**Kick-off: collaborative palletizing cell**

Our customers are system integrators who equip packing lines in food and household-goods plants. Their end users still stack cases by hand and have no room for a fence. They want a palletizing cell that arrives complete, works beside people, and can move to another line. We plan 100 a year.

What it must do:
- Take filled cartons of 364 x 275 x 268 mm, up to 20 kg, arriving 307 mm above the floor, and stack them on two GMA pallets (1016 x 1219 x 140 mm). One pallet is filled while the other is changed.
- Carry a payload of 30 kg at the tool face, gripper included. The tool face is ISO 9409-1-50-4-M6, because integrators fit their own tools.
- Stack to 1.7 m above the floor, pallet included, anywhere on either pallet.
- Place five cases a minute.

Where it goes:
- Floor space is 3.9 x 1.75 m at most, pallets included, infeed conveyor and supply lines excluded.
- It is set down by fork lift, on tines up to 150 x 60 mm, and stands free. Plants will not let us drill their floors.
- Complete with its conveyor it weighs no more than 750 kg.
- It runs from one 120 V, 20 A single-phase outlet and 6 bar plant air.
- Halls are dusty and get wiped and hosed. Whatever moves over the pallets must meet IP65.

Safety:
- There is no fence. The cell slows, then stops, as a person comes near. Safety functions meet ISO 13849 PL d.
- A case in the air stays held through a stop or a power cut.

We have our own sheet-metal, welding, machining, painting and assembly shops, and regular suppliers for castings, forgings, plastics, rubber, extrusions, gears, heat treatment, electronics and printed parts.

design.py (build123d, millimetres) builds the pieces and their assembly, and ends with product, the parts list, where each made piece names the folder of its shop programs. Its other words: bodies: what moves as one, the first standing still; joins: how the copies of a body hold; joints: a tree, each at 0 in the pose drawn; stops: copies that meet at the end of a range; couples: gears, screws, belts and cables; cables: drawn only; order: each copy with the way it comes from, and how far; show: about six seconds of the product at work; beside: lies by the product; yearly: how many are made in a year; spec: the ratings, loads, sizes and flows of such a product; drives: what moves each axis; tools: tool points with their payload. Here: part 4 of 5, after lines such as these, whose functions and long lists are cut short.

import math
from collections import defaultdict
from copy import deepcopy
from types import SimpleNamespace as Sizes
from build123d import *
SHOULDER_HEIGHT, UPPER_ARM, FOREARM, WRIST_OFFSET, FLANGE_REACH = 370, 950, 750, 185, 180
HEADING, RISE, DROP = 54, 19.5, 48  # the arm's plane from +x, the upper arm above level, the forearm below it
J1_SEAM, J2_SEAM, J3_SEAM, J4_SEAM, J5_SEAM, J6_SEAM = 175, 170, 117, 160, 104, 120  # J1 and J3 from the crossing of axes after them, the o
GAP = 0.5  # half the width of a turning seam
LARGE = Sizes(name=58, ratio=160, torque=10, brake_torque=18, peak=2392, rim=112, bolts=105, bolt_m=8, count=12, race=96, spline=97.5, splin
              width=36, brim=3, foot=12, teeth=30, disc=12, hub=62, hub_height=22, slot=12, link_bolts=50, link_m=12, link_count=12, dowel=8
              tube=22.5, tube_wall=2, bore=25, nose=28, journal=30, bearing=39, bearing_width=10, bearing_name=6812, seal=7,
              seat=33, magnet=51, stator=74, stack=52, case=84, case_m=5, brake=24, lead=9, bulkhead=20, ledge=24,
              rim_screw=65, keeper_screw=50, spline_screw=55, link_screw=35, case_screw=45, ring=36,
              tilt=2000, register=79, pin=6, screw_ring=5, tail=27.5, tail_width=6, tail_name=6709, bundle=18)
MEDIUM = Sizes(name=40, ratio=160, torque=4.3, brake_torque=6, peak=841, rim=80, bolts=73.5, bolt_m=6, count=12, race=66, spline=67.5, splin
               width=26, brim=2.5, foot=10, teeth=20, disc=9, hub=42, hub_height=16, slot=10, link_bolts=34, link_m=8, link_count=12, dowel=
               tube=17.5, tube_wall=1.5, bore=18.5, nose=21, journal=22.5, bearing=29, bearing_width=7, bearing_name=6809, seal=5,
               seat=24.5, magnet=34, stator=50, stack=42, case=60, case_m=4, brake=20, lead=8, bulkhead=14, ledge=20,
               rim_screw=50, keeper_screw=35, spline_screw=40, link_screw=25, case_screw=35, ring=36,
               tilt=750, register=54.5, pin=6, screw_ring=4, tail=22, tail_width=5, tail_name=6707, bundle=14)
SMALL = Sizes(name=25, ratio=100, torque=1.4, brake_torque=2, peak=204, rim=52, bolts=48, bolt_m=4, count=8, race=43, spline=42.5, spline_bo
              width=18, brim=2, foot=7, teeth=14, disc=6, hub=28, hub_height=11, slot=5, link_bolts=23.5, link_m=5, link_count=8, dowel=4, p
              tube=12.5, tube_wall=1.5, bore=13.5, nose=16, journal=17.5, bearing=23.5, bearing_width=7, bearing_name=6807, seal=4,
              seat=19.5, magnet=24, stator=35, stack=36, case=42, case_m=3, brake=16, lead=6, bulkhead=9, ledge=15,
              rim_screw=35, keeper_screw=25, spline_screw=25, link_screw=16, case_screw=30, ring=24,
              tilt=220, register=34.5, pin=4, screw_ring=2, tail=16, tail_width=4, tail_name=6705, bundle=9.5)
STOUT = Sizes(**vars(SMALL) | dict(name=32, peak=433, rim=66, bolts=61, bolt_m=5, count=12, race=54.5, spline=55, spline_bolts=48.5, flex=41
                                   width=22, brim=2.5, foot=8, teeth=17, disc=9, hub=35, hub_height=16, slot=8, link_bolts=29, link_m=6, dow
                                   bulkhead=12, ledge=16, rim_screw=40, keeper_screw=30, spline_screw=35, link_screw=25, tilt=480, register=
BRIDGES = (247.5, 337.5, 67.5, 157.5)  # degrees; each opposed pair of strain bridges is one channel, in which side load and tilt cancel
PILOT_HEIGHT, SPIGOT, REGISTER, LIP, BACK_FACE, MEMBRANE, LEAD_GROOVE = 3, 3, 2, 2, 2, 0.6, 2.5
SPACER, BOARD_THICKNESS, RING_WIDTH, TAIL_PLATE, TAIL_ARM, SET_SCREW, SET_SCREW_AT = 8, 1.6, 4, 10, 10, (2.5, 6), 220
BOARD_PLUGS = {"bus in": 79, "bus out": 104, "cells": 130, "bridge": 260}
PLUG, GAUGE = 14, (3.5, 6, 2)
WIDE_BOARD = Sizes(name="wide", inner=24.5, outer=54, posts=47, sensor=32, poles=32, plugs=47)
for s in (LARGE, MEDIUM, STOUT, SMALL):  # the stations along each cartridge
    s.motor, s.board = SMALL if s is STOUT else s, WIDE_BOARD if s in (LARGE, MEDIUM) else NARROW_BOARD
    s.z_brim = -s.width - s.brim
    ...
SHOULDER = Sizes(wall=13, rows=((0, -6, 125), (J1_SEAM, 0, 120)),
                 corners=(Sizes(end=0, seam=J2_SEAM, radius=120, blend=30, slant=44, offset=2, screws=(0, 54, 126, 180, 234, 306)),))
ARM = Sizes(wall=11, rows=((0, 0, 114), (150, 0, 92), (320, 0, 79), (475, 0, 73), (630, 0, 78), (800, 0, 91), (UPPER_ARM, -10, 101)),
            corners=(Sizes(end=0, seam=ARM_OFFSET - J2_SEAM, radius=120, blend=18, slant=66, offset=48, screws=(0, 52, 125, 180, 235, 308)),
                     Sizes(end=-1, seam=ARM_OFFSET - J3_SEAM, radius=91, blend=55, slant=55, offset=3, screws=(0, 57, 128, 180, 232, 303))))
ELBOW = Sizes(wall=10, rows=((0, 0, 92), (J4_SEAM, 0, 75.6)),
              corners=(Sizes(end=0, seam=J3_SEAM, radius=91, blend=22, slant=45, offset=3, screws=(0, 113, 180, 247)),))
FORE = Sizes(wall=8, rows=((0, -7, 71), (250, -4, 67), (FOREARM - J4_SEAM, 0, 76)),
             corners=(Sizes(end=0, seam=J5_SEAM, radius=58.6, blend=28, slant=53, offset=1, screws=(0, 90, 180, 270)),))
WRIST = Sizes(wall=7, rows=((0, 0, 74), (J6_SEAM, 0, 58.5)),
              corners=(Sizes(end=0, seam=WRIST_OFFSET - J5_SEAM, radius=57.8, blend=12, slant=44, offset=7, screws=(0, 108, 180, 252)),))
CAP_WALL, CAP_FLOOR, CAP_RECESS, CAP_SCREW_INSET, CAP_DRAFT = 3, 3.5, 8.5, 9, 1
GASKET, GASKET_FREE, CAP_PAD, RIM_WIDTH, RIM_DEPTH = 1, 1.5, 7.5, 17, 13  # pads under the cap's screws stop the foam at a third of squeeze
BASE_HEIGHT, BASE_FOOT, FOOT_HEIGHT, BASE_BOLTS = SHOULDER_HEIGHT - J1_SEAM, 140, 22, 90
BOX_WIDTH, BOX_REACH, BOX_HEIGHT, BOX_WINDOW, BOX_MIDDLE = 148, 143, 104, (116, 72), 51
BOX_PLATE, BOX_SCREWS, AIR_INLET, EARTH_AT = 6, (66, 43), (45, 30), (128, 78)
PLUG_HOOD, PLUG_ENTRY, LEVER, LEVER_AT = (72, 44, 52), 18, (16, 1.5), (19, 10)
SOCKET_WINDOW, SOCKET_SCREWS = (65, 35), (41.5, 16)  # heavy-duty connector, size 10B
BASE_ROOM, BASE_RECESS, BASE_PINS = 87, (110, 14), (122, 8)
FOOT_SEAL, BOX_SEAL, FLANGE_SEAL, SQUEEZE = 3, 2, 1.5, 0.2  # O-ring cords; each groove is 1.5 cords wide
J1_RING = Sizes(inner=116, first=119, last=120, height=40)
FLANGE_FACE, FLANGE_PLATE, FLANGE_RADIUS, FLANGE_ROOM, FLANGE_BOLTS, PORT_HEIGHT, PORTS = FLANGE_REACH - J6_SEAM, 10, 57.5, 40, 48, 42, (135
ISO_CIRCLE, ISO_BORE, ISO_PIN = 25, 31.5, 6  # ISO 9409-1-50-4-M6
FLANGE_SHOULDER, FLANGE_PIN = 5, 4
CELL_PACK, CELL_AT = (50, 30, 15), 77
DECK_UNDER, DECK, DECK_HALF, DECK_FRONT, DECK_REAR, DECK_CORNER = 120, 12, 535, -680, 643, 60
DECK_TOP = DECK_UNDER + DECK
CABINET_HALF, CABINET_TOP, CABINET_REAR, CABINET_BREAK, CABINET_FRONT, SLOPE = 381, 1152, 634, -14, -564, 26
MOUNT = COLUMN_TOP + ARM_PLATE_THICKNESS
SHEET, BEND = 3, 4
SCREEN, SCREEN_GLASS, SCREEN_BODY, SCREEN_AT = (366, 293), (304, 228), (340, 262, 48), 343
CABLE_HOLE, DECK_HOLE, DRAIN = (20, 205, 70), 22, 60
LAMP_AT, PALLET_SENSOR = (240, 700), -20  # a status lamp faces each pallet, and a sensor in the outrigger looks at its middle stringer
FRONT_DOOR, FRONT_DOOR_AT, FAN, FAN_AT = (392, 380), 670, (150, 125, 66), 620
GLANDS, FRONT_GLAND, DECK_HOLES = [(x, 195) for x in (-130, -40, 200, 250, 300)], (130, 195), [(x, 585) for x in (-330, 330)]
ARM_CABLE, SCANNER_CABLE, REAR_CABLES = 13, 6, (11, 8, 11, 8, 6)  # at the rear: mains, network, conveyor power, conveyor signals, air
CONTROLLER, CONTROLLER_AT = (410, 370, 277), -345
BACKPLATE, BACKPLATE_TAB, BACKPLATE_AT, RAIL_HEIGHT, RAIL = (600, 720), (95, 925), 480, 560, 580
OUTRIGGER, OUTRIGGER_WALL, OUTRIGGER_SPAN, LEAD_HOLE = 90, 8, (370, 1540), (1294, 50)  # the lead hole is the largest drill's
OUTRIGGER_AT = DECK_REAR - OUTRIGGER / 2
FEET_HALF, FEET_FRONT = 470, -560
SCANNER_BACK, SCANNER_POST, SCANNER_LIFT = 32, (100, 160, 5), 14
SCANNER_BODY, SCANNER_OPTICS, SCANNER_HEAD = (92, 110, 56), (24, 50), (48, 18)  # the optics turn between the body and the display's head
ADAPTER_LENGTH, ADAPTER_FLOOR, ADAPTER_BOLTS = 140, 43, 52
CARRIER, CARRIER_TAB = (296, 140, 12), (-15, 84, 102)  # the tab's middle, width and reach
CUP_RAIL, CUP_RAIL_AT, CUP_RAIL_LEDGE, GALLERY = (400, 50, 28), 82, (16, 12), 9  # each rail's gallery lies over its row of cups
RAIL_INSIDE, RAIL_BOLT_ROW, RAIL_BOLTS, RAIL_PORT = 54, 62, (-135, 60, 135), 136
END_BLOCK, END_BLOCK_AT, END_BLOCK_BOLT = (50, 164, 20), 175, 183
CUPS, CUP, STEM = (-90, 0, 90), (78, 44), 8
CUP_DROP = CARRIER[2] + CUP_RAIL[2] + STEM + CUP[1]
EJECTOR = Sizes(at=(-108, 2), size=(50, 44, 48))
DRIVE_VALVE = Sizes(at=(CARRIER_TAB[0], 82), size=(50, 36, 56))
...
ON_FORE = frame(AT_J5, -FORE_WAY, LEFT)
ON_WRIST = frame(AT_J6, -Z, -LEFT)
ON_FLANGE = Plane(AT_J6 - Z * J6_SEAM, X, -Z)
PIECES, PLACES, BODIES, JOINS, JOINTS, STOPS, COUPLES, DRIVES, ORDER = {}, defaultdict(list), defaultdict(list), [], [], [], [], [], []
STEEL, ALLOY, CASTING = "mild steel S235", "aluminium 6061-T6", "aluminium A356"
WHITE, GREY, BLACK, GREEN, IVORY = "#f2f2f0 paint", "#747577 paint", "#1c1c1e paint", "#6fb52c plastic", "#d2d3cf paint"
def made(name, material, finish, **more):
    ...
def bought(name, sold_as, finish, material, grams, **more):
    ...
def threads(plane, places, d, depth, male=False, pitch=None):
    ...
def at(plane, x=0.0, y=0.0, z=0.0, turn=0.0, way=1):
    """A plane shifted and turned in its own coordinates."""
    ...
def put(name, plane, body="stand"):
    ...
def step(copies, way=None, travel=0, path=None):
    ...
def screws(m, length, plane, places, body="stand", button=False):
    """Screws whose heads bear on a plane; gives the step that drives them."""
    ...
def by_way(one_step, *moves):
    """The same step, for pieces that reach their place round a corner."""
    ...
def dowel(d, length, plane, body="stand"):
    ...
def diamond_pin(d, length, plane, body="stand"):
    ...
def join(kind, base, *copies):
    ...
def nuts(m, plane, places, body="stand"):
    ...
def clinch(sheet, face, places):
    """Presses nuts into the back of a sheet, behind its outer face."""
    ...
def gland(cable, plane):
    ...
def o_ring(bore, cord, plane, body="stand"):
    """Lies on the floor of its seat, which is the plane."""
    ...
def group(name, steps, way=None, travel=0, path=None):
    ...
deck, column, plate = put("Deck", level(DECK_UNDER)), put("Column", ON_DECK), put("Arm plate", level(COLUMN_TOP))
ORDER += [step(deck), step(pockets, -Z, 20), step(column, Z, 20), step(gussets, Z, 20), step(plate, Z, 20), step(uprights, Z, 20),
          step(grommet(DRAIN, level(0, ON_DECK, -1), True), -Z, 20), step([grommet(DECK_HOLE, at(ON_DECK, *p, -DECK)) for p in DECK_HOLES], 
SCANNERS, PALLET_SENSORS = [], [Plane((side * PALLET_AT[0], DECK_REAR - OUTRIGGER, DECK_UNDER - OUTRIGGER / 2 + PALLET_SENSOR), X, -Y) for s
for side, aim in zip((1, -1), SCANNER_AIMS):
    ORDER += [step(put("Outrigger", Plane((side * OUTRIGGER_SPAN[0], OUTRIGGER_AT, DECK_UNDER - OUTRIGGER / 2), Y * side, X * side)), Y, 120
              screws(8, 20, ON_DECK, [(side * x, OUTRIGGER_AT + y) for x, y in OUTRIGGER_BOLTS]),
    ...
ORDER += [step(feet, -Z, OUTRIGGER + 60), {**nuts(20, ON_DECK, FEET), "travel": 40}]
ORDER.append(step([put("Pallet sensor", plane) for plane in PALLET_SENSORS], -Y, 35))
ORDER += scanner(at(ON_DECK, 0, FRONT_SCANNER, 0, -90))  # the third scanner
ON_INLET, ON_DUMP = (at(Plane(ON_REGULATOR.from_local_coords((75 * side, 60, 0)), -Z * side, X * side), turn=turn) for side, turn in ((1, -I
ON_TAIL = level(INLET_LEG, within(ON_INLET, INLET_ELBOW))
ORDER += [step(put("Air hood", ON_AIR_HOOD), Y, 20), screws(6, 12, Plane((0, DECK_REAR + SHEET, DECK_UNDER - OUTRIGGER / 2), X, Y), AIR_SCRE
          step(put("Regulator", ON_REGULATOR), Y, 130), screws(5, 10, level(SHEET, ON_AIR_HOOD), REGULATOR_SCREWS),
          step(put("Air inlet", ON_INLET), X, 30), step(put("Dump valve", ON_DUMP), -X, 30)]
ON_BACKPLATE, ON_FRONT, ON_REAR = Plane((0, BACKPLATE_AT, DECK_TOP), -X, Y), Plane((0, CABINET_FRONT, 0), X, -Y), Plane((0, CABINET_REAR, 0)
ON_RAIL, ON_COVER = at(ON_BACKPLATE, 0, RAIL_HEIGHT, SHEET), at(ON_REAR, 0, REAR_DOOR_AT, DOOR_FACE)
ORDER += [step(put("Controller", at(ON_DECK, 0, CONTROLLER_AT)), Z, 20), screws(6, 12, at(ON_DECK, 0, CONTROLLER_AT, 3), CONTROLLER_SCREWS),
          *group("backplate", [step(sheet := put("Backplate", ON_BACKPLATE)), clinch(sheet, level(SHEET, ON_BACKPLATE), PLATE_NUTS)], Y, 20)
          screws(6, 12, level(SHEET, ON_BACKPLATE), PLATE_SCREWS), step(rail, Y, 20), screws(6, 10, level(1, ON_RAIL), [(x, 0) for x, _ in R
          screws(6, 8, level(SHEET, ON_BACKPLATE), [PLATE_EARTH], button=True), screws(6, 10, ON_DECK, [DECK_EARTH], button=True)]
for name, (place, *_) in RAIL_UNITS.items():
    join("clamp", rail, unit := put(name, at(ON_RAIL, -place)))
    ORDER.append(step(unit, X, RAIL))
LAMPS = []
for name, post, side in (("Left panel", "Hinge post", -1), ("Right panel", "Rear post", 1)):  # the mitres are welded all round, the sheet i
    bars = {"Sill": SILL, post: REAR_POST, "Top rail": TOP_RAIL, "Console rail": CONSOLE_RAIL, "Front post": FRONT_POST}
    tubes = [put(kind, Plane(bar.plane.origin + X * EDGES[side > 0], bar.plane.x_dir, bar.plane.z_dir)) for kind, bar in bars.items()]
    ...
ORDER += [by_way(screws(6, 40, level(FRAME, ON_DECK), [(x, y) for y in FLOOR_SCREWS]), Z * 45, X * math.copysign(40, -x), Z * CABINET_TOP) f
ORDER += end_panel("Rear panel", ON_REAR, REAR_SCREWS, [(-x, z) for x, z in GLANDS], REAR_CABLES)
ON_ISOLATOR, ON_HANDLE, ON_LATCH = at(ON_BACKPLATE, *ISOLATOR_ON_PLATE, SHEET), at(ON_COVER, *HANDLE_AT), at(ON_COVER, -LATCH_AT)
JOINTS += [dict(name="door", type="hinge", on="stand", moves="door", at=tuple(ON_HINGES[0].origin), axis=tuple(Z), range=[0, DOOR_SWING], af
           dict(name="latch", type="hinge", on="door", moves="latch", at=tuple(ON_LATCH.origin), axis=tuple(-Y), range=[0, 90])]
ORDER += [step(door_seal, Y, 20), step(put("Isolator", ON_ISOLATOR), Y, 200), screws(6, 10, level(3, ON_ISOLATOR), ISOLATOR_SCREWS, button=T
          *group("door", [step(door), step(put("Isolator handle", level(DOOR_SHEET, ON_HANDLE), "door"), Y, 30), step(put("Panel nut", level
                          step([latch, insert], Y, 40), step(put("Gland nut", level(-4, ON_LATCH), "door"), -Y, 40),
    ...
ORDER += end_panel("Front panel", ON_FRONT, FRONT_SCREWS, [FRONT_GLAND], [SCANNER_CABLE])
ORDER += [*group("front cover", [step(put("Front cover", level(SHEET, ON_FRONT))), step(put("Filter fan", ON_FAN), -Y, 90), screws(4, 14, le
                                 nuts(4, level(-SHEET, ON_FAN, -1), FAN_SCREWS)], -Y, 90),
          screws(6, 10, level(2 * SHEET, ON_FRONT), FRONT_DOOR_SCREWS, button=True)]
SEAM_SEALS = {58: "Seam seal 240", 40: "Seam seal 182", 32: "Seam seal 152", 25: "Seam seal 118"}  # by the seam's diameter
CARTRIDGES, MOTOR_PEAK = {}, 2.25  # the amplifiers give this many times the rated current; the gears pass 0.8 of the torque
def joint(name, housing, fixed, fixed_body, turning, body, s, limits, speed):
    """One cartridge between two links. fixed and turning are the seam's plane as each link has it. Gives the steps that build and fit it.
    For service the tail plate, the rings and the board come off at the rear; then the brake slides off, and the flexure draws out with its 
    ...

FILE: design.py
def hang(name, link, *rings, ring_way=None):
    """Sets a link with its seal on a joint's output, and screws it on from inside, by a straight way through its cap's opening."""
    c = CARTRIDGES[name]
    s, out, seat = c.size, c.turning.z_dir, level(c.size.z_hub + c.size.bulkhead - BACK_FACE, c.turning)
    seal, bush = put(SEAM_SEALS[s.name], c.turning, c.body), put(f"Harness bush {s.name}", c.turning, c.body)
    join("press", link, seal, bush)
    return [*group(name + " link", [step(link), *(step(ring, -out, 50) for ring in rings), step(seal, -out, 20)], out, 70),
            step(put(f"Screw ring {s.name}", seat, c.body), out, 25, ring_way), screws(s.link_m, s.link_screw, level(s.screw_ring, seat), link_places(s), c.body), step(bush, out, 25)]


made("Base", CASTING, BLACK)
made("Flange hub", ALLOY, "#222224 paint")
made("Tool flange", "steel C45", "blackened steel")
made("Cell cage", "galvanised steel DX51D", "zinc steel")
for name in ("Base ring", "Forearm ring", "Flange ring"):
    made(name, "ABS", GREEN)
for name in ("Shoulder", "Upper arm", "Elbow", "Forearm", "Wrist"):
    made(name, CASTING, WHITE)
bought("Cell pack", "lithium encoder backup battery 3 V with lead and protection", "#e8d020 plastic", "PVC", 45)
CONNECTOR = "heavy-duty connector size 10B, 42 poles 10 A and earth, socket and plug with locking clips"
bought("Base socket", CONNECTOR, "black plastic", "aluminium", 180)
bought("Base plug", CONNECTOR, "black plastic", "aluminium", 260, threads=threads(level(PLUG_HOOD[2]), [(-PLUG_ENTRY, 0), (PLUG_ENTRY, 0)], 20, 14, pitch=1.5))
bought("Plug lever", CONNECTOR, "stainless steel", "stainless steel", 24)
bought("Air union", "push-in bulkhead union M10 x 1 for 6 tube", "chrome", "brass", 16, threads=threads(Plane.XY, [(0, 0)], 10, 6, True, 1))
bought("Box seal", "O-ring 120 x 2", "black rubber", "rubber NBR", 1.4)
bought("Tool socket", "tool signal socket M10 x 1, 8 poles 2 A", "chrome", "brass", 14, threads=threads(Plane.XY, [(0, 0)], 10, 5, True, 1))
base, shoulder, upper_arm = put("Base", ON_BASE), put("Shoulder", ON_SHOULDER, "shoulder"), put("Upper arm", ON_ARM, "upper arm")
elbow, forearm, wrist, hub = put("Elbow", ON_ELBOW, "elbow"), put("Forearm", ON_FORE, "forearm"), put("Wrist", ON_WRIST, "wrist"), put("Flange hub", ON_FLANGE, "flange")
seam = lambda on, link, k: within(on, link.ends[k].plane)
ON_J1, ON_BOX, ON_EARTH = within(ON_BASE, BASE_SOCKET.plane), level(BOX_PLATE, within(ON_BASE, BOX_FACE)), within(ON_BASE, EARTH_FACE)
rings = (put("Base ring", level(-GAP - J1_RING.height, ON_J1)), put("Forearm ring", level(GAP, seam(ON_FORE, FORE, 0)), "forearm"), put("Flange ring", level(GAP, ON_FLANGE), "flange"))
for ring, link in zip(rings, (base, forearm, hub)):
    join("glue", link, ring)
join("press", plate, *(pins := [kind(BASE_PINS[1], 24, at(ON_BASE, *p, -14)) for kind, p in zip((dowel, diamond_pin), circle_of(BASE_PINS[0], 2, 0))]))
connector = [put("Base socket", ON_BOX), put("Base plug", level(10, ON_BOX))]
connector += [put("Plug lever", Plane(ON_BOX.from_local_coords((LEVER_AT[0] * side, 0, 10 + LEVER_AT[1])), X * -side, Z)) for side in (1, -1)]
BASE_SEATS = corners_of(BASE_BOLTS, BASE_BOLTS)
ORDER += [step(pins, Z, 30), step(o_ring(2 * BASE_RECESS[0] + FOOT_SEAL, FOOT_SEAL, ON_BASE), Z, 30), step(base, Z, 30), *(step(put("Washer M12", at(ON_BASE, *p, FOOT_HEIGHT)), path=[Z * 12, Vector(p)]) for p in BASE_SEATS),
          *(by_way(screws(12, 45, level(FOOT_HEIGHT + 2.5, ON_BASE), [p]), Z * 47, Vector(p)) for p in BASE_SEATS), step(rings[0], Z, 60)]
# The ranges are the arm's own; in this cell the controller's safe zones keep it off the cabinet and the conveyor.
# The load may put 100 N m on J4 and 85 on J5: 30 kg within 100 of the flange, or a full case with the tool plumb, as it palletizes.
# The controller caps J1 and J2 at 2000 N m, J3 at 480 and J4 at 220: the tilt that their neighbours' bearings are rated for.
J1_TURN, J2_LEAN, J3_BEND, J5_BEND, J6_TURN = HEADING - 90, 90 - RISE, 90 - RISE - DROP, 90 - DROP, HEADING - 90
ORDER += joint("J1", base, ON_J1, "stand", seam(ON_SHOULDER, SHOULDER, 0), "shoulder", LARGE, [-180 - J1_TURN, 180 - J1_TURN], 80) + hang("J1", shoulder)
ORDER += joint("J2", shoulder, seam(ON_SHOULDER, SHOULDER, 1), "shoulder", seam(ON_ARM, ARM, 0), "upper arm", LARGE, [-180 - J2_LEAN, 180 - J2_LEAN], 80) + hang("J2", upper_arm)
ORDER += joint("J3", upper_arm, seam(ON_ARM, ARM, 1), "upper arm", seam(ON_ELBOW, ELBOW, 0), "elbow", MEDIUM, [-270 - J3_BEND, 270 - J3_BEND], 120) + hang("J3", elbow)
ORDER += joint("J4", elbow, seam(ON_ELBOW, ELBOW, 1), "elbow", seam(ON_FORE, FORE, 0), "forearm", STOUT, [-190, 190], 180)
ORDER += hang("J4", forearm, rings[1], ring_way=[ON_FORE.x_dir * (J4_SEAM + 90 - FOREARM), ON_FORE.y_dir * -10, ON_FORE.x_dir * -130])
ORDER += joint("J5", forearm, seam(ON_FORE, FORE, 1), "forearm", seam(ON_WRIST, WRIST, 0), "wrist", SMALL, [-180 - J5_BEND, 180 - J5_BEND], 180) + hang("J5", wrist)
ORDER += joint("J6", wrist, seam(ON_WRIST, WRIST, 1), "wrist", ON_FLANGE, "flange", SMALL, [-225 - J6_TURN, 225 - J6_TURN], 180)
ORDER += hang("J6", hub, rings[2])
ON_CELLS, ON_TOOL = within(ON_ARM, cage_plane()), level(FLANGE_FACE, ON_FLANGE)
AIR_PORT, SIGNAL_PORT = (within(ON_FLANGE, port_plane(angle)) for angle in PORTS)
tool_flange = put("Tool flange", level(-FLANGE_PLATE, ON_TOOL), "flange")
join("press", hub, pin := diamond_pin(FLANGE_PIN, 2 * FLANGE_PIN + 2, at(ON_TOOL, FLANGE_BOLTS, 0, -FLANGE_PLATE - FLANGE_PIN - 2), "flange"))

ORDER += [*(step(put(name, level(z, ON_CELLS), "upper arm"), path=[LEFT * 25, ARM_WAY * 55, LEFT * 200]) for name, z in (("Cell pack", 0), ("Cell cage", CELL_PACK[2]))),
          screws(3, 8, level(1, ON_CELLS), CAGE_SCREWS, "upper arm"),
          step(put("Air union", AIR_PORT, "flange"), AIR_PORT.z_dir, 20), step(put("Tool socket", SIGNAL_PORT, "flange"), SIGNAL_PORT.z_dir, 15),
          step(o_ring(2 * FLANGE_ROOM, FLANGE_SEAL, level(-FLANGE_PLATE - seal_rebate(FLANGE_ROOM, FLANGE_SEAL)[1], ON_TOOL), "flange"), -Z, 20),
          step(pin, -Z, 20), step(tool_flange, -Z, 20), screws(4, 14, level(FLANGE_SHOULDER - FLANGE_PLATE, ON_TOOL), circle_of(FLANGE_BOLTS, 8), "flange"),
          step(put("Box seal", level((SQUEEZE - 0.5) * BOX_SEAL - BOX_PLATE, ON_BOX)), Y, 20), step(put("Connector plate", level(-BOX_PLATE, ON_BOX)), Y, 20),
          screws(4, 14, ON_BOX, corners_of(*BOX_SCREWS)), step(connector, Y, 20), screws(4, 10, level(4, ON_BOX), corners_of(*SOCKET_SCREWS)),
          screws(5, 8, ON_EARTH, [(0, 0)], button=True), step(put("Air union", at(ON_BOX, -AIR_INLET[0], AIR_INLET[1])), Y, 20),
          step([gland(ARM_CABLE, at(ON_BOX, x, 0, 10 + PLUG_HOOD[2])) for x in (-PLUG_ENTRY, PLUG_ENTRY)], Y, 20)]
for name, on, link, k, body in (("Shoulder", ON_SHOULDER, SHOULDER, 0, "shoulder"), ("Lower arm", ON_ARM, ARM, 0, "upper arm"), ("Upper arm", ON_ARM, ARM, 1, "upper arm"),
                                ("Elbow", ON_ELBOW, ELBOW, 0, "elbow"), ("Forearm", ON_FORE, FORE, 0, "forearm"), ("Wrist", ON_WRIST, WRIST, 0, "wrist")):
    plane = within(on, cap_plane(link, link.corners[k]))
    made(name + " cap", "ABS", "#f2f2f0 plastic")
    made(name + " gasket", "foam", "black rubber")  # closed-cell EPDM
    ORDER += [step(put(name + " gasket", level(-GASKET, plane), body), plane.z_dir, 60), step(put(name + " cap", plane, body), plane.z_dir, 70),
              {**screws(4, 12, level(CAP_FLOOR, plane), cap_screws(link, link.corners[k]), body), "travel": 70}]

# ---------------------------------------------------------------- gripper
made("Adapter", ALLOY, "#222224 paint")
made("Carrier plate", ALLOY, "#48484c paint")
made("Cup rail", "aluminium 6063-T6", "aluminium")
made("End block", ALLOY, "aluminium")
M10_FINE = lambda length: dict(threads=threads(Plane.XY, [(0, 0)], 10, length, True, 1))
bought("Cup stem", "suction cup holder M10 x 1", "aluminium", "aluminium", 12, **M10_FINE(6))
bought("Suction cup", f"bellows suction cup {CUP[0]}", "#4a3428 plastic", "TPU", 34)
bought("Gallery plug", "sealing screw plug M10 x 1", "zinc steel", "steel", 7, **M10_FINE(7))
bought("Push fitting", f"push-in fitting M10 x 1 for {SUCTION_TUBE} tube", "chrome", "brass", 20, **M10_FINE(5))
bought("Vacuum switch", "vacuum switch M10 x 1, 24 V 0.4 W, set to -0.4 bar, IP65", "chrome", "brass", 22, **M10_FINE(5))
bought("Ejector", "vacuum ejector with check valve and blow-off port, -0.7 bar from 3.5 bar and 120 l/min", "#8d8f9a paint", "aluminium", 240)
bought("Gripper valve", "latching 3/2 solenoid valve 24 V 2 W, IP65", "black plastic", "aluminium", 220, threads=threads(SILENCER_PORT, [(0, 0)], 10, 8, pitch=1))
bought("Silencer", "porous exhaust silencer M10 x 1", "white plastic", "HDPE", 7, **M10_FINE(6))
bought("Blow-off valve", "normally closed 2/2 solenoid valve 24 V 2 W, IP65", "#8a3a24 plastic", "brass", 150)
ON_GRIPPER = level(ADAPTER_LENGTH, ON_TOOL, -1)
UNDER_CARRIER = level(-CARRIER[2], ON_GRIPPER)
ON_EJECTOR, ON_DRIVE_VALVE, ON_BLOW_OFF = (at(ON_GRIPPER, *unit.at) for unit in (EJECTOR, DRIVE_VALVE, BLOW_OFF))
SUCTIONS, SWITCHES = ([at(UNDER_CARRIER, x, side * CUP_RAIL_AT) for side in (-1, 1)] for x in (-RAIL_PORT, RAIL_PORT))
ON_BLOCKS = [at(UNDER_CARRIER, side * END_BLOCK_AT, turn=90 - 90 * side) for side in (1, -1)]
join("press", adapter := put("Adapter", ON_TOOL, "flange"), pin := dowel(ISO_PIN, 14, at(ON_TOOL, ISO_CIRCLE, 0, -6), "flange"))


def cup_rail(side, suction, switch):
    """One rail with its cups, plugs and fittings, offered up under the carrier plate."""
    plane = frame(UNDER_CARRIER.from_local_coords((0, side * CUP_RAIL_AT, -CUP_RAIL[2])), Y * side, Z)
    stems, cups = ([put(name, at(within(plane, RAIL_UNDER), x, 0, z), "flange") for x in CUPS] for name, z in (("Cup stem", 0), ("Suction cup", STEM)))
    for stem, cup in zip(stems, cups):
        join("press", stem, cup)
    plugs = [step(put("Gallery plug", end, "flange"), end.z_dir, 15) for end in (within(plane, end) for end in RAIL_ENDS)]
    return group(f"cup rail {side}", [step(put("Cup rail", plane, "flange")), *plugs, step(stems, -Z, 15), step(cups, -Z, 20),
                                      step([put("Push fitting", suction, "flange"), put("Vacuum switch", switch, "flange")], Z, 15)], -Z, 40)


units = [put(name, plane, "flange") for name, plane in (("Ejector", ON_EJECTOR), ("Gripper valve", ON_DRIVE_VALVE), ("Blow-off valve", ON_BLOW_OFF))]
ORDER += [*group("adapter", [step(adapter), step(pin, Z, 20)], -Z, 20), screws(6, 50, level(ADAPTER_FLOOR, ON_TOOL), circle_of(ISO_CIRCLE, 4), "flange"),
          *group("gripper", [step(put("Carrier plate", UNDER_CARRIER, "flange")), *(one for rail in zip((-1, 1), SUCTIONS, SWITCHES) for one in cup_rail(*rail)),
                             screws(6, 22, ON_GRIPPER, CARRIER_BOLTS, "flange"), step([put("End block", plane, "flange") for plane in ON_BLOCKS], Z, 30),
                             *(screws(6, 22, level(END_BLOCK[2] - COUNTERBORE[1], plane), END_BLOCK_BOLTS, "flange") for plane in ON_BLOCKS),
                             step(units, Z, 15), screws(4, 16, level(5, ON_GRIPPER), UNIT_SCREWS, "flange"),
                             step(put("Silencer", within(ON_DRIVE_VALVE, SILENCER_PORT), "flange"), Y, 15)], -Z, 70),
          screws(6, 22, level(0, UNDER_CARRIER, -1), circle_of(ADAPTER_BOLTS, 6, 0), "flange")]

# ---------------------------------------------------------------- conveyor, pallets and cases
for name in ("Channel", "Far channel", "Conveyor leg", "End stop", "Guide post"):
    made(name, STEEL, IVORY)
made("Guide rail", ALLOY, IVORY)
for name, sold_as, shell, axle in (("Roller", f"grooved conveyor roller {ROLLER} x {LANE_WIDTH} on ball bearings, hex axle", 670, 335),
                                   ("Motor roller", f"motor roller {ROLLER} x {LANE_WIDTH} with gearing, 24 V 35 W, 1.2 N m", 1370, 485)):
    bought(name, sold_as, "zinc steel", "steel", shell)
    bought(name + " axle", sold_as, "zinc steel", "steel", axle)
bought("Band", "round drive belt 4 x 255, stretched to 284", "#2c4f8a plastic", "TPU", 5)
for name, length in STOP_RODS.items():
    bought(name, f"stop stud M8 x {length} with buffer", "zinc steel", "steel", round(35 + 0.39 * length), threads=threads(level(8), [(0, 0)], 8, length + 8, True))
bought("Zone card", "motor roller driver card 24 V, 4 A peak, with 5 A fuse", "black plastic", "PC-ABS V0", 90)
bought("Photo-eye", "photoelectric sensor 24 V 0.5 W", "black plastic", "PBT", 40)
bought("Zone eye", "photoelectric sensor M8 x 1, 24 V 0.4 W, range 150", "chrome", "brass", 12, threads=threads(Plane.XY, [(0, 0)], 8, SHEET, True, 1))
bought("Pallet", "GMA pallet 48 x 40", "#ad9068 paint", "pine", 20000, prop=True)
bought("Case", "filled carton 364 x 275 x 268", "#a87c50 paint", "card", 10000, prop=True)
CHANNEL_TOP = CHANNEL_UNDER + CHANNEL[0]
ON_LANE, ON_STOP = at(Plane.XY, CONVEYOR_MIDDLE, LANE), Plane((CONVEYOR_MIDDLE + STOP_AT - SHEET, LANE, 0), Y, X)
NEAR, FAR = (Plane((CONVEYOR_MIDDLE, LANE + side * LANE_WIDTH / 2, 0), X * -side, Y * side) for side in (-1, 1))
LAPS = [side * (LANE_WIDTH / 2 + LAP_SCREW) for side in (-1, 1)]
LEG_BOLTS = [(x, y) for x in LEGS for y in LAPS]
legs = [put("Conveyor leg", Plane((CONVEYOR_MIDDLE + x - LAP_SCREW, LANE, 0), Y, X)) for x in LEGS]
rollers, axles, bands = [], [], []
for k, x in enumerate(ROLLER_PLACES):
    kind, plane = "Motor roller" if k in MOTOR_ROLLERS else "Roller", at(NEAR, x, ROLLER_HEIGHT, way=-1)
    rollers.append(put(kind, plane, f"roller {k}"))
    axles.append(put(kind + " axle", plane))
    JOINTS.append(dict(name=f"roller {k}", type="hinge", on="stand", moves=f"roller {k}", at=tuple(plane.origin), axis=tuple(-Y)))
for motor in MOTOR_ROLLERS:  # each drives its zone, from roller to roller
    DRIVES.append(dict(joint=f"roller {motor}", by=[axles[motor], rollers[motor]], rated=1.2, peak=3, speed=1200, brake=False))
    for k, before in [(k, k + 1) for k in (motor - 1, motor - 2)] + [(k, k - 1) for k in range(motor + 1, min(motor + ZONE - 2, ROLLERS))]:
        bands.append(put("Band", at(NEAR, (ROLLER_PLACES[k] + ROLLER_PLACES[before]) / 2, ROLLER_HEIGHT, -GROOVES[min(k, before) % 2])))
        COUPLES.append(dict(follows=f"roller {k}", drive=f"roller {before}", between=[rollers[k], rollers[before]], belt=bands[-1]))
ORDER += [step(legs, Z, 20), step(put("Far channel", FAR), Z, 20), step(rollers + axles, -Y, 30),
          {"put": bands, "in_place": "wound"},  # endless: slipped over the rollers' ends and stretched into the grooves
          *group("near channel", [step(sheet := put("Channel", NEAR)), clinch(sheet, within(NEAR, CHANNEL_LAP), BRACKET_NUTS)], -Y, 30),
          screws(8, 16, level(CHANNEL_UNDER + SHEET, ON_LANE), LEG_BOLTS), nuts(8, level(CHANNEL_UNDER - SHEET, ON_LANE, -1), LEG_BOLTS),
          *group("end stop", [step(sheet := put("End stop", ON_STOP)), *(clinch(sheet, within(ON_STOP, stop_wing(side)[0]), stop_wing(side)[1]) for side in (1, -1))], -X, 60)]
for (name, length), place in zip(STOP_RODS.items(), STOP_ROD_AT):
    ORDER += [*group(name.lower(), [step(put(name, at(ON_STOP, *place, SHEET))), step(put("Nut M8", at(ON_STOP, *place, SHEET)), -X, length + 20)], X, length + 20),
              step(put("Nut M8", at(ON_STOP, *place, way=-1)), -X, length + 20)]
for side, web, row in zip((1, -1), (NEAR, FAR), GUIDE_ROWS):
    y = row + GUIDE_SHIFT
    uprights = [Plane(ON_LANE.from_local_coords((x - POST[1] / 2, y, 0)), Y, X) for x in GUIDE_POSTS]
    ORDER += [screws(6, 10, level(SHEET, web), [(-side * x, z) for x, z in STOP_SCREWS], button=True),
              *group(f"guide {side}", [step(put("Guide rail", Plane(ON_LANE.from_local_coords((20 - CONVEYOR_LENGTH / 2, y, GUIDE_TOP - GUIDE / 2)), Y, X))),
                                       step([put("Guide post", plane) for plane in uprights], -Z, 20),
                                       screws(6, 12, level(GUIDE_TOP - GUIDE - POST[1], ON_LANE, -1), [(x, -y) for x in GUIDE_SCREWS], button=True)], Z, GUIDE_TOP),
              *(screws(6, 10, level(POST[1] + SHEET, plane), [(0, z) for z in POST_BOLTS], button=True) for plane in uprights)]
ON_BRACKET = at(ON_LANE, BRACKET_AT, -LANE_WIDTH / 2, CHANNEL_TOP)
ON_EYE, ON_ZONE_EYES = at(ON_BRACKET, *EYE_AT, SHEET), [at(NEAR, *p, SHEET) for p in ZONE_EYES]
ORDER += [step(put("Eye bracket", ON_BRACKET), Z, 20), screws(6, 12, level(SHEET, ON_BRACKET), BRACKET_SCREWS, button=True),
          step(put("Photo-eye", ON_EYE), Z, 20), screws(3, 8, level(4, ON_EYE), EYE_SCREWS), step([put("Zone eye", plane) for plane in ON_ZONE_EYES], -Y, 80)]
ON_CARDS = [at(NEAR, x, CARD_HEIGHT, SHEET) for x in CARDS]
ORDER += [step([put("Zone card", plane) for plane in ON_CARDS], -Y, 80),
          {**screws(3, 8, at(NEAR, 0, CARD_HEIGHT, SHEET + 4), [(x + dx, 0) for x in CARDS for dx, _ in CARD_SCREWS]), "travel": 80}]
pallets = [put("Pallet", at(Plane.XY, side * PALLET_AT[0], PALLET_AT[1])) for side in (1, -1)]
ON_STACK, COLUMN_AT = at(Plane.XY, 16 - PALLET_AT[0], -22, PALLET[2]), (CASE[0] + CASE[1]) / 2 + CASE_PLAY
row = lambda x, z: [put("Case", at(ON_STACK, x, (k - 1.5) * (CASE[1] + CASE_PLAY), z)) for k in range(4)]
lower = row(-COLUMN_AT, 0) + row(COLUMN_AT, 0) + [put("Case", at(ON_STACK, 0, k * (CASE[0] + CASE_PLAY), 0, 90)) for k in (-1, 0, 1)]
upper = row(COLUMN_AT - 82, CASE[2])
queue = [put("Case", at(Plane.XY, x, LANE + GUIDE_SHIFT, ROLLER_HEIGHT + ROLLER / 2), f"case {k}") for k, x in enumerate(QUEUE)]
FEED = QUEUE[0] - CASE[0] / 2 - (CONVEYOR_MIDDLE + STOP_AT + BUFFER)  # the first case's way to the stop
for k, x in enumerate(QUEUE):
    JOINTS.append(dict(name=f"case {k}", type="slide", on="stand", moves=f"case {k}", at=(x, LANE, ROLLER_HEIGHT + ROLLER / 2), axis=tuple(X),
                       range=[-FEED, CONVEYOR_LENGTH], loose=True,
                       after={f"case {other}": -FEED if other < k else CONVEYOR_LENGTH for other in range(len(QUEUE)) if other != k}))
lifted = put("Case", at(ON_GRIPPER, QUEUE[0] - FEED - TOOL_POINT.X, 0, -CUP_DROP - CASE[2]), "flange")
join("rests", pallets[1], *lower)
for case, under in zip(upper, lower[4:8]):
    join("rests", under, case)
ORDER += [step(pallets, Z, 20), step(lower + queue, Z, 20), step(upper, Z, 20), step(lifted, -Z, 20),
          step([put("Mains plug", at(Plane.XY, GLANDS[0][0], 2000)), put("Network plug", at(Plane.XY, GLANDS[1][0], 2000))], Z, 20)]


# ================================================================ cables, hoses and wiring
# Rails
#   120 V 20 A: mains cord, isolator, breaker, terminal block; from there the controller and the two 24 V supplies.
#   Earth: the cord's core goes to the earth bar, which has a lead each to backplate, deck, door and the arm's base. The other panels are
#     bonded by their screws and nuts, on faces left bare
#   340 V from the controller's doubler, to its six amplifiers: 14 A peak (6 A steady) for J1 and J2, 9 A (4 A) for J3, 3 A for J4 to J6.
#   24 V 3 A: the controller's six brake outputs and its tool output.   5 V 0.5 A: its encoder bus.
#   3 V: the cell pack, on the bus; while the mains is off it keeps only the boards' processors, and so the count of turns.
#   24 V 5 A: the logic supply, through the fuse block to the switch and the PLC with all that it feeds; 70 W.
#   24 V 20 A: the power supply, through the contactor and a cable of 4 mm2 from zone card to zone card; 7.3 A running, 18.2 A if all start at once.
# Loads
#   Motors J1 to J6: the controller, by the power cable (18 cores and earth) to the base plug, then one motor cable each to its keyed plug.
#   Brakes J1 to J6: the controller, by the signal cable (17 cores) to the base plug, then by the motor cables.
#   Encoders and both torque channels: each joint's board, on the RS-485 bus from board to board and by the signal cable to the controller,
#     which stops the arm if the channels disagree.
#   The gripper's two valves and two vacuum switches: the tool output and inputs, by the signal cable, the tool cable and the tool socket.
#   Scanners: the safety PLC, which slows the arm over the network and stops it through the safety relay.
#   Stop button: the safety relay, which opens the controller's safe torque off, drops the brakes and opens the conveyor's contactor.
#   Motor rollers: each its zone card, which reads that zone's eye and holds its case while the zone ahead is full. The PLC releases the first
#     zone, reads its eye and gives the cards leave to start one at a time, by the signal cable.
#   Screen, lit push buttons, status lamps, fan and pallet sensors: the PLC's inputs and 24 V outputs.
# Air: 5.5 bar at the regulator; the ejector draws 120 l/min, which loses 1.4 bar in the 6 mm tube. No valve on the way needs current to stay open,
#   so a stop or a power cut leaves the case held. To set it down the drive air is shut off and the blow-off valve fills the cups.
CABLES = []
RUBBER, YELLOW, EARTH, BLUE, PALE, ORANGE = "black rubber", "#d8c030 plastic", "#a8b830 plastic", "#27408b plastic", "#b8b8b0 plastic", "#e07818 plastic"
BEND_RATIO = 3.3


def rounded(corners, across=None):
    """A line through corners (body, point, radius), as (body, point, direction, across) at its ends and at both ends of each bend."""
    way = (corners[1][1] - corners[0][1]).normalized()
    across = across or Plane((0, 0, 0), z_dir=way).x_dir
    line = [(*corners[0][:2], way, across)]
    for (body, here, radius), (_, after, _) in zip(corners[1:], corners[2:]):
        onward = (after - here).normalized()
        angle = way.get_angle(onward)
        reach = radius * math.tan(math.radians(angle / 2))
        line.append((body, here - way * reach, way, across))
        if angle > 0.01:
            across = across.rotate(Axis((0, 0, 0), way.cross(onward)), angle)
            line.append((body, here + onward * reach, onward, across))
        way = onward
    return line + [(*corners[-1][:2], way, across)]


def cable(d, finish, line):
    CABLES.append({"d": d, "finish": finish, "through": [[body, tuple(point), tuple(way)] for body, point, way, _ in line]})


def bent(d, body, *points, radius=0):
    return rounded([(body, Vector(p), radius or BEND_RATIO * d) for p in points])


def wire(d, finish, *points, body="stand", radius=0):
    cable(d, finish, bent(d, body, *points, radius=radius))


# ---------------------------------------------------------------- the harness inside the arm
# Its middle line runs through every guide tube. A bush grips it at each end of a tube; between the two it is unjacketed, in greased torsion cores
# that are laid with slack to wind up through the joint's range
# For each link: its plane, and its corners as x, y and the bend's radius.
HARNESS = ((frame(ON_BASE.origin, Y, Z), ((BOX_REACH + BOX_PLATE, BOX_MIDDLE, 0), (112, BOX_MIDDLE, 38), (62, -14, 38), (0, -14, 38))),
           (ON_SHOULDER, ((88, 0, 32), (45, -40, 32), (0, -40, 32))), (ON_ARM, ((0, 0, 45), (UPPER_ARM - 250, 0, 45), (UPPER_ARM, 0, 45))), (ON_ELBOW, ((0, 0, 35),)),
           (ON_FORE, ((320, 0, 30), (280, 0, 30), (60, -44, 30), (0, -44, 30))), (ON_WRIST, ((0, 46, 14), (-22, 36.5, 22), (-22, 0, 22))))
LANES = {"J2": (0, 14), "J3": (9.5, -8.5), "J4": (-8.5, -7.5), "J5": (6.3, 2.5), "J6": (-6.3, 2.5), "air": (0, -5.5), "tool": (6.2, -3.6), "bus": (0, 6.5),
         "bridge": (0, 1.5), "cell plus": (1, 14), "cell minus": (-1, 14)}
MOTOR_CABLES, BUS_CABLE, GAUGE_LEAD, AIR_TUBE, SOCKET_HEIGHT = {"J1": 8, "J2": 8, "J3": 7, "J4": 5, "J5": 5, "J6": 5}, 4, 1.2, 6, 4.3
on_axis = lambda c, z: c.fixed.from_local_coords((0, 0, z))
middle = []
for c, (plane, corners) in zip(CARTRIDGES.values(), HARNESS):
    middle += [(c.fixed_body, plane.from_local_coords((x, y)), radius) for x, y, radius in corners]
    middle += [(c.fixed_body, on_axis(c, c.size.z_tail), 0), (c.body, on_axis(c, c.size.z_hub - 4), 0)]
MIDDLE = rounded(middle, Vector(AHEAD.X, 0, AHEAD.Y))
nearest = lambda point: min(range(len(MIDDLE)), key=lambda k: (MIDDLE[k][1] - point).length)
for c in CARTRIDGES.values():  # where the middle line enters and leaves each tube, and where leads branch off it in the next link
    c.rear, c.front = nearest(on_axis(c, c.size.z_tail)), nearest(on_axis(c, c.size.z_hub - 4))
    c.branch = c.front + {"upper arm": 3, "forearm": 1}.get(c.body, 0)
    c.board = level(c.size.z_back - SPACER, c.fixed, -1)


def lane(name, first, last):
    a, b = LANES[name]
    return [(body, point + across * a + way.cross(across) * b, way, across) for body, point, way, across in MIDDLE[first:last + 1]]


def backward(line):
    return [(body, point, -way, across) for body, point, way, across in reversed(line)]


def branch(d, line, reach, *points):
    """Carries a line on for reach, then through more corners."""
    body, last, way, _ = line[-1]
    return line + bent(d, body, last, last + way * reach, *points)[1:]


def board_socket(c, use, d, clear=SOCKET_HEIGHT + 2):
    """The corner behind a socket of a joint board, its bend beginning clear above the board, and the socket's mouth."""
    return [c.board.from_local_coords((*polar(c.size.board.plugs, BOARD_PLUGS[use]), BOARD_THICKNESS + z)) for z in (clear + BEND_RATIO * d, SOCKET_HEIGHT)]


def from_board(c, use, d, line):
    """Starts a line, which enters the guide tube, at a socket of that joint's board."""
    corner, mouth = board_socket(c, use, d, SPACER + TAIL_PLATE)
    return backward(branch(d, backward(line), (line[0][1] - corner).dot(line[0][2]), corner, mouth))


joints, in_base = list(CARTRIDGES.values()), ON_BASE.from_local_coords

for before, c, (name, d) in zip([None] + joints, joints, MOTOR_CABLES.items()):
    s = c.size
    plug = lambda out, back: c.fixed.from_local_coords((s.lead_at + out, 0, s.z_back - back))
    side = [plug(s.lead / 2 + 1 + out, PLUG / 2) for out in (10, 0)]
    if not before:
        wire(d, ORANGE, *(in_base((-22, y, BOX_MIDDLE)) for y in (BOX_REACH + BOX_PLATE, 125)), *side)
        wire(BUS_CABLE, PALE, *(in_base((24, y, BOX_MIDDLE)) for y in (BOX_REACH + BOX_PLATE, 110)), in_base((WIDE_BOARD.plugs, 50, 28)), *board_socket(c, "bus in", BUS_CABLE))
    else:
        line, clear = lane(name, 0, before.branch), before.size.bulkhead + 12
        if name in ("J4", "J6"):
            cable(d, ORANGE, branch(d, line, (plug(0, PLUG) - line[-1][1]).dot(line[-1][2]), plug(0, PLUG)))
        else:
            cable(d, ORANGE, branch(d, line, clear - 6 * (name == "J2"), *side))
        line = from_board(before, "bus out", BUS_CABLE, lane("bus", before.rear, before.branch))
        cable(BUS_CABLE, PALE, branch(BUS_CABLE, line, clear, *board_socket(c, "bus in", BUS_CABLE, SPACER + TAIL_PLATE - 4)))
    wire(s.lead - 2, ORANGE, plug(0, -s.brake), plug(0, s.z_back - s.z_foot + s.stack), body=c.fixed_body)
    wire(1.5, ORANGE, *(c.fixed.from_local_coords((s.lead_at, s.lead / 2 + y, s.z_back - z)) for y, z in ((9.5, 0), (9.5, 7), (3, 7))), body=c.fixed_body)  # the brake's lead
    on_flexure, pad = lambda angle, z: c.turning.from_local_coords((*polar(s.slots, angle), z)), s.z_floor + GAUGE[2]
    *line, (body, end, way, across) = from_board(c, "bridge", GAUGE_LEAD, lane("bridge", c.rear, c.front))
    line.append((body, end - way * 6, way, across))
    cable(GAUGE_LEAD, PALE, branch(GAUGE_LEAD, line, 10 - LEAD_GROOVE / 2, on_flexure(lead_angle(s), s.z_hub - LEAD_GROOVE / 2), *(on_flexure(BRIDGES[0], pad + z) for z in (3, 0))))
    for first in BRIDGES[:-1]:  # on round the hub, from bridge to bridge
        aside = math.degrees(GAUGE[1] / 3 / s.slots)
        angles = (first + aside, first + 30, first + 60, first + 90 - aside)
        wire(GAUGE_LEAD, PALE, on_flexure(angles[0], pad), *(on_flexure(a, s.z_disc + s.disc + 2) for a in angles), on_flexure(angles[-1], pad), body=c.body)
in_flange = lambda port, z: port.from_local_coords((0, 0, z))
PORT_TURN = PORT_HEIGHT - SMALL.z_hub + 4
cable(BUS_CABLE, RUBBER, branch(BUS_CABLE, lane("tool", 0, c.front), PORT_TURN, in_flange(SIGNAL_PORT, -18), in_flange(SIGNAL_PORT, -5)))
line = branch(AIR_TUBE, lane("air", 5, c.front), PORT_TURN, in_flange(AIR_PORT, -20), in_flange(AIR_PORT, -UNION))
rise = [in_base((40, 92, 20)), *(in_base((AIR_INLET[0], y, BOX_MIDDLE + AIR_INLET[1])) for y in (112, BOX_REACH + BOX_PLATE - UNION))]
cable(AIR_TUBE, BLUE, backward(branch(AIR_TUBE, backward(line), 12, *rise)))
for name, finish, side in (("cell plus", "#c8283c plastic", 1), ("cell minus", RUBBER, -1)):
    pack = [ON_CELLS.from_local_coords((20 * side, -CELL_PACK[1] / 2 - out, CELL_PACK[2] - 4 + up)) for out, up in ((40, 50), (4, 0), (0, 0))]
    line = backward(branch(1.5, backward(lane(name, joints[1].branch - 1, joints[1].branch)), 10, *pack))
    cable(1.5, finish, branch(1.5, line, 20, *(p + ARM_WAY * 0.8 * side for p in board_socket(joints[2], "cells", 1.5))))

# ---------------------------------------------------------------- the gripper's tubes and lead
over = lambda *point: ON_GRIPPER.from_local_coords(point)
PORT_UP = ADAPTER_LENGTH + FLANGE_FACE - PORT_HEIGHT


def port(unit, x, y, shift, z, reach):
    """A port in an end or flank of a pneumatic unit, and the corner before it."""
    face = within(at(ON_GRIPPER, *unit.at), unit_face(unit, x, y))
    return [face.from_local_coords((shift, z, out)) for out in (0, reach)]


def top_port(unit, x, y, reach, raised=0):
    return [over(unit.at[0] + x, unit.at[1] + y, unit.size[2] + raised + out) for out in (0, reach)]


def tube(d, *points, finish=BLUE, radius=0):
    wire(d, finish, *points, body="flange", radius=radius or 3 * d)


tube(AIR_TUBE, *(in_flange(AIR_PORT, FITTING + out) for out in (0, 26)), over(-94, -26, PORT_UP - 8), over(-72, 40, PORT_UP - 40), *top_port(DRIVE_VALVE, -12, 0, 45)[::-1])
tube(AIR_TUBE, *port(DRIVE_VALVE, -1, 0, 0, VACUUM_PORT, 22), over(-58, 45, 28), *port(EJECTOR, 1, 0, 0, DRIVE_PORT, 26)[::-1])  # drive air to the nozzle
tube(AIR_TUBE, *port(DRIVE_VALVE, 1, 0, 0, VACUUM_PORT, 40), *port(BLOW_OFF, 0, 1, -8, DRIVE_PORT, 80)[::-1])
tube(AIR_TUBE, *port(BLOW_OFF, 0, 1, 8, DRIVE_PORT, 60), over(30, 51, 50), over(-40, 51, 62), *port(EJECTOR, 0, 1, -15, VACUUM_PORT, 36)[::-1])  # blow-off air to the cups' side of the check valve
for side, y, fitting, switch in zip((-1, 1), SUCTION_PORTS, SUCTIONS, SWITCHES):
    arch = [over(-112, 108, 104), over(-66, 58, 108)] if side > 0 else []
    tube(SUCTION_TUBE, *(fitting.from_local_coords((0, 0, FITTING + out)) for out in (0, 62 if arch else 85)), *arch, *top_port(EJECTOR, 0, y, 43)[::-1])
    unit, face = (DRIVE_VALVE, (12, 0, 18)) if side > 0 else (BLOW_OFF, (5, 0, 14, COIL))
    tube(3, *(switch.from_local_coords((0, 0, SWITCH + out)) for out in (0, 64)), *top_port(unit, *face)[::-1], finish=RUBBER)
tube(BUS_CABLE, *(in_flange(SIGNAL_PORT, FITTING + out) for out in (0, 26)), over(32, -108, PORT_UP - 24), over(66, -90, PORT_UP - 50), *top_port(BLOW_OFF, -3, -3, 26, COIL)[::-1], finish=RUBBER, radius=24)
tube(3, *top_port(BLOW_OFF, -2, 5, 26, COIL), over(62, 55, 84), *top_port(DRIVE_VALVE, 12, -9, 28)[::-1], finish=RUBBER)

# ---------------------------------------------------------------- from the base to the cabinet
HOLE_X, HOLE_Y, AISLE, HIGH = *CABLE_HOLE[:2], CABINET_HALF - 45, DECK_TOP + BACKPLATE[1] + 40
LOOP, LOOP_AT = 63, (30, 342)
PLUG_END, PLUG_UP, CONTROLLER_TOP, CONTROLLER_BACK = BOX_REACH + BOX_PLATE + 88, MOUNT + BOX_MIDDLE, DECK_TOP + CONTROLLER[2], CONTROLLER_AT + CONTROLLER[1] / 2
for x, wide, lift, dx, dy in ((-PLUG_ENTRY, 7, 0, 10, 10), (PLUG_ENTRY, -7, 10, -4, 14)):  # power and signal, side by side round one loop
    loop = [(LOOP_AT[0] + dx, LOOP_AT[1] + dy, PLUG_UP + lift) for dx, dy in (polar(LOOP + wide, angle) for angle in range(180, -60, -45))]
    wire(ARM_CABLE, RUBBER, (x, PLUG_END, PLUG_UP), (x, PLUG_END + 22, PLUG_UP), *loop, (HOLE_X + dx, HOLE_Y + dy, PLUG_UP - 45),
         (HOLE_X + dx, HOLE_Y + dy, 900), (170 + x, 170, 760), (170 + x, CONTROLLER_BACK - 50, 640), (170 + x, CONTROLLER_BACK - 50, CONTROLLER_TOP))

# ---------------------------------------------------------------- mains, network and air
FLOOR_END, GLAND_UP, INSIDE = 1970, GLANDS[0][1], CABINET_REAR - 70


def terminal(name, shift, end, out=30, deep=22):
    """A terminal on the top (end 1) or the bottom (-1) of a unit on the rail, and the corner before it."""
    place, _, height, _ = RAIL_UNITS[name]
    return [ON_RAIL.from_local_coords((-place - shift, end * (height / 2 + d), deep)) for d in (0, out)]


def through_gland(k, out=60):
    return [(GLANDS[k][0], y, GLAND_UP) for y in (CABINET_REAR + out + 30, INSIDE)]


isolator = lambda x, y: ON_ISOLATOR.from_local_coords((x, y, 45))
wire(REAR_CABLES[0], RUBBER, (GLANDS[0][0], FLOOR_END, 15), *((x, y, 6) for x, y in ((-164, 1880), (-164, 1700), (-105, 1550), (-85, 1390), (-140, 1235), (-162, 1105), (-143, 830))), *through_gland(0),
     (-300, INSIDE, 330), (-300, 600, 1090), isolator(0, 90), isolator(0, 30), radius=40)
wire(REAR_CABLES[1], RUBBER, (GLANDS[1][0], FLOOR_END + 10, 7), *((x, y, 4) for x, y in ((-45, 1920), (-90, 1850), (-34, 1665), (-63, 1440), (-41, 1255), (-44, 830))), *through_gland(1),
     *terminal("Network switch", -8, -1, 200)[::-1], radius=50)
for d, finish, a, b in ((9, RUBBER, (isolator(0, -30), isolator(0, -90)), terminal("Breaker", 0, 1, 60)),
                        (9, RUBBER, terminal("Breaker", 0, -1, 35), terminal("Terminal block", 4, -1, 48)),
                        (7, RUBBER, terminal("Terminal block", 16, 1, 62, 40), terminal("Logic supply", 8, 1, 30, 40)),
                        (7, RUBBER, terminal("Terminal block", 24, -1, 110, 12), terminal("Power supply", 18, -1, 78, 12)),
                        (7, BLUE, terminal("Logic supply", -5, -1, 26), terminal("Fuse block", 0, -1, 43)),
                        (9, BLUE, terminal("Power supply", 10, 1, 32, 60), terminal("Contactor", 0, 1, 52, 60)),
                        (5, BLUE, terminal("Fuse block", 6, 1, 30), terminal("Network switch", 0, 1, 20)), (6, BLUE, terminal("Fuse block", -8, 1, 50, 45), terminal("PLC", -50, 1, 45, 45)),
                        (6, PALE, terminal("Network switch", 8, -1, 25), terminal("PLC", -34, -1)), (6, BLUE, terminal("PLC", 35, -1), terminal("Safety relay", -14, -1)),
                        (5, YELLOW, terminal("Safety relay", 2, -1, 25, 80), terminal("Contactor", -10, -1, 32, 80))):
    wire(d, finish, *a, *b[::-1])
earth_bar = lambda x: [ON_RAIL.from_local_coords((-RAIL_UNITS["Terminal block"][0] - x, 0, 4 + RAIL_UNITS["Terminal block"][3] + d)) for d in (0, 45)]
wire(4, EARTH, *earth_bar(-14), isolator(-60, 0), isolator(-27, 0))
stud = lambda y, z: ON_COVER.from_local_coords((COVER_EARTH[0], COVER_EARTH[1] + y, -z))
cable(4, EARTH, rounded([("stand", point, 15) for point in (*earth_bar(-28), earth_bar(-28)[1] - Z * 200)] + [("door", stud(*p), 15) for p in ((-310, 30), (0, 30), (0, 6))]))  # a hanging loop
wire(4, EARTH, *earth_bar(0), (*DECK_EARTH, DECK_TOP + 60), (*DECK_EARTH, DECK_TOP + 3))
wire(4, EARTH, *earth_bar(14), earth_bar(14)[1] - Z * 220, *(ON_BACKPLATE.from_local_coords((*PLATE_EARTH, SHEET + z)) for z in (40, 3)))
wire(4, EARTH, *earth_bar(28), (-160, 600, HIGH + 60), (HOLE_X + 22, HOLE_Y - 8, HIGH + 60), (HOLE_X + 22, HOLE_Y - 8, PLUG_UP - 25),
     *((x, y, ON_EARTH.origin.Z) for x, y in ((96, 208), (127, 182), (127, 148), (106, EARTH_AT[0]))), ON_EARTH.from_local_coords((0, 0, 3)), radius=26)


def forward(d, finish, start, side, lift, *points, along=0):
    """From a terminal on top of a unit, over the backplate and along one side of the cabinet."""
    x = side * (AISLE - 3 * lift)
    wire(d, finish, start[0], *((start[0].X, y, HIGH + lift) for y in (start[0].Y, BACKPLATE_AT - 70)), (x, BACKPLATE_AT - 130, HIGH + lift), (x, along, 800 + lift), *points)


on_controller = lambda x: [(x, CONTROLLER_BACK - 40, CONTROLLER_TOP + z) for z in (150, 0)]
under_console = lambda x, y, z: [ON_CONSOLE.from_local_coords((x, y, -z - d)) for d in (60, 0)]
forward(9, RUBBER, terminal("Terminal block", 8, 1), -1, 0, *on_controller(-170))
forward(6, PALE, terminal("Network switch", 12, 1), -1, 12, *on_controller(-140))
forward(6, YELLOW, terminal("Safety relay", 12, 1), 1, 0, *on_controller(110))
forward(5, YELLOW, terminal("Safety relay", -8, 1), 1, 8, *under_console(*BUTTONS[-1], 46))
forward(7, PALE, terminal("PLC", -30, 1), -1, 24, *under_console(-100, -SCREEN_AT, SCREEN_BODY[2]))
for k, p in enumerate(BUTTONS[:-1]):
    forward(4, BLUE, terminal("PLC", 12 * k, 1), 1, 34 - 6 * k, *under_console(*p, 46))
forward(4, BLUE, terminal("PLC", -15, 1), -1, 34, *((-FAN[1] / 2 + 0.5 - d, CABINET_FRONT + 45, FAN_AT) for d in (60, 0)))
for side, lamp in zip((-1, 1), LAMPS):
    forward(4, BLUE, terminal("PLC", 2 + 46 * side, 1), side, 44, *(lamp.from_local_coords((0, 0, -z)) for z in (70, 18)), along=LAMP_AT[0])
landing = ON_TAIL.origin + ON_TAIL.z_dir * (8 - ON_TAIL.origin.Z) / ON_TAIL.z_dir.Z
wire(16, "#3a3028 plastic", (319, 2116, 8), (579, 1854, 8), (700, 1660, 8), (landing.X, 1300, 8), landing, ON_TAIL.origin, radius=120)
outlet, fitting = ON_DUMP.from_local_coords((0, 0, 118)), ON_BOX.from_local_coords((-AIR_INLET[0], AIR_INLET[1], FITTING))
wire(AIR_TUBE, RUBBER, outlet, outlet - X * 60, *through_gland(4, 50), (GLANDS[4][0] + 30, INSIDE, HIGH + 110), (HOLE_X + 8, HOLE_Y - 14, HIGH + 110), (HOLE_X + 8, HOLE_Y - 14, CABINET_TOP + 10),
     (fitting.X + 8, HOLE_Y + 12, PLUG_UP - 30), (fitting.X, HOLE_Y - 6, fitting.Z), fitting)

# ---------------------------------------------------------------- scanners, pallet sensors and conveyor
scanner_input = lambda k: terminal("PLC", 12 * k - 26, -1, 160 - 25 * (k == 1), 45 + 12 * (k == 1))[::-1]
for k, (side, plane) in enumerate(zip((1, -1), SCANNERS)):
    under, (x, y) = DECK_UNDER - OUTRIGGER / 2, DECK_HOLES[side > 0]
    past_foot = (side * FEET_HALF, OUTRIGGER_AT - OUTRIGGER / 4)
    wire(SCANNER_CABLE, PALE, *(plane.from_local_coords((-20, side * (SCANNER_BODY[1] / 2 + d), SCANNER_LIFT + 10)) for d in (0, 26)), (side * 1520, 678, 140), (side * LEAD_HOLE[0], OUTRIGGER_AT, 165),
         (side * LEAD_HOLE[0], OUTRIGGER_AT, under), (*past_foot, under), (x, y, under), (x, y, 260 + 90 * k), *scanner_input(k))
    wire(3, RUBBER, *(PALLET_SENSORS[k].from_local_coords((0, 0, -z)) for z in (30, 50)), (*past_foot, under + PALLET_SENSOR), (x, y + 5, under + PALLET_SENSOR),
         (x, y + 5, 300 + 90 * k), *terminal("PLC", 50 - 105 * k, -1, 140, 70)[::-1])
wire(SCANNER_CABLE, PALE, *(SCANNERS[2].from_local_coords((15, d, FRONT_GLAND[1] - DECK_TOP)) for d in (SCANNER_BODY[1] / 2, FRONT_GLAND[0])), (FRONT_GLAND[0], CABINET_FRONT + 27, FRONT_GLAND[1]),
     (AISLE, CABINET_FRONT + 27, FRONT_GLAND[1]), (AISLE, INSIDE - 30, 300), *scanner_input(2))
EDGE_Y, LOW, CONVEYOR_END = LANE - LANE_WIDTH / 2 - CHANNEL[1] - 12, CHANNEL_UNDER - 8, CONVEYOR_MIDDLE + CONVEYOR_LENGTH / 2
TRUNK_Y, TRUNK_UP = EDGE_Y + 20, CHANNEL_UNDER + 18
card_end = lambda card, end: [card.from_local_coords((end * (CARD[0] / 2 - 12 + out), -12, 14)) for out in (0, 25)]
wire(REAR_CABLES[2], RUBBER, *card_end(ON_CARDS[0], -1), (640, TRUNK_Y + 24, TRUNK_UP), (470, TRUNK_Y + 24, TRUNK_UP), (470, 935, LOW), (590, 885, 150), (630, 800, 130), (570, 742, 130),
     *through_gland(2, 78), *terminal("Contactor", 8, -1, 200, 50)[::-1], radius=36)
for card, onward in zip(ON_CARDS, ON_CARDS[1:]):  # the supply loops through each card to the next, and hangs slack on the long spans
    slack = [((card.origin.X + onward.origin.X) / 2, TRUNK_Y, TRUNK_UP)] * (onward.origin.X - card.origin.X > 3 * CARD[0])
    wire(REAR_CABLES[2], RUBBER, *card_end(card, 1), *slack, *card_end(onward, -1)[::-1])
wire(REAR_CABLES[3], YELLOW, (CONVEYOR_END, EDGE_Y, LOW), (770, EDGE_Y, LOW), (680, 830, 140), (540, 725, 160), *through_gland(3, 60), *terminal("PLC", 16, -1, 200, 30)[::-1], radius=40)
for k, card in zip(MOTOR_ROLLERS, ON_CARDS):  # each card's motor lead and run signal
    on_card = lambda x, y, z=12: card.from_local_coords((x, y, z))
    axle = lambda out: NEAR.from_local_coords((ROLLER_PLACES[k], ROLLER_HEIGHT, out))
    wire(5, RUBBER, axle(10), axle(35), on_card(0, CARD[1] / 2 + 22), on_card(0, CARD[1] / 2))
    wire(3, YELLOW, on_card(15, 0, CARD[2]), (card.origin.X + 15, EDGE_Y, CARD_HEIGHT), (card.origin.X + 60, EDGE_Y, LOW + 4))
on_bracket = lambda *point: ON_BRACKET.from_local_coords(point)
eye_input = lambda card, way: [card.from_local_coords((way * (CARD[0] / 2 - 12 + out), 12, 14)) for out in (22, 0)]
wire(4, RUBBER, *(ON_EYE.from_local_coords((0, -y, 25)) for y in (8, 34)), on_bracket(-16, -124, 20), on_bracket(-16, -180, 5), on_bracket(-46, -184, -5), on_bracket(-72, -110, -50), *eye_input(ON_CARDS[0], -1))
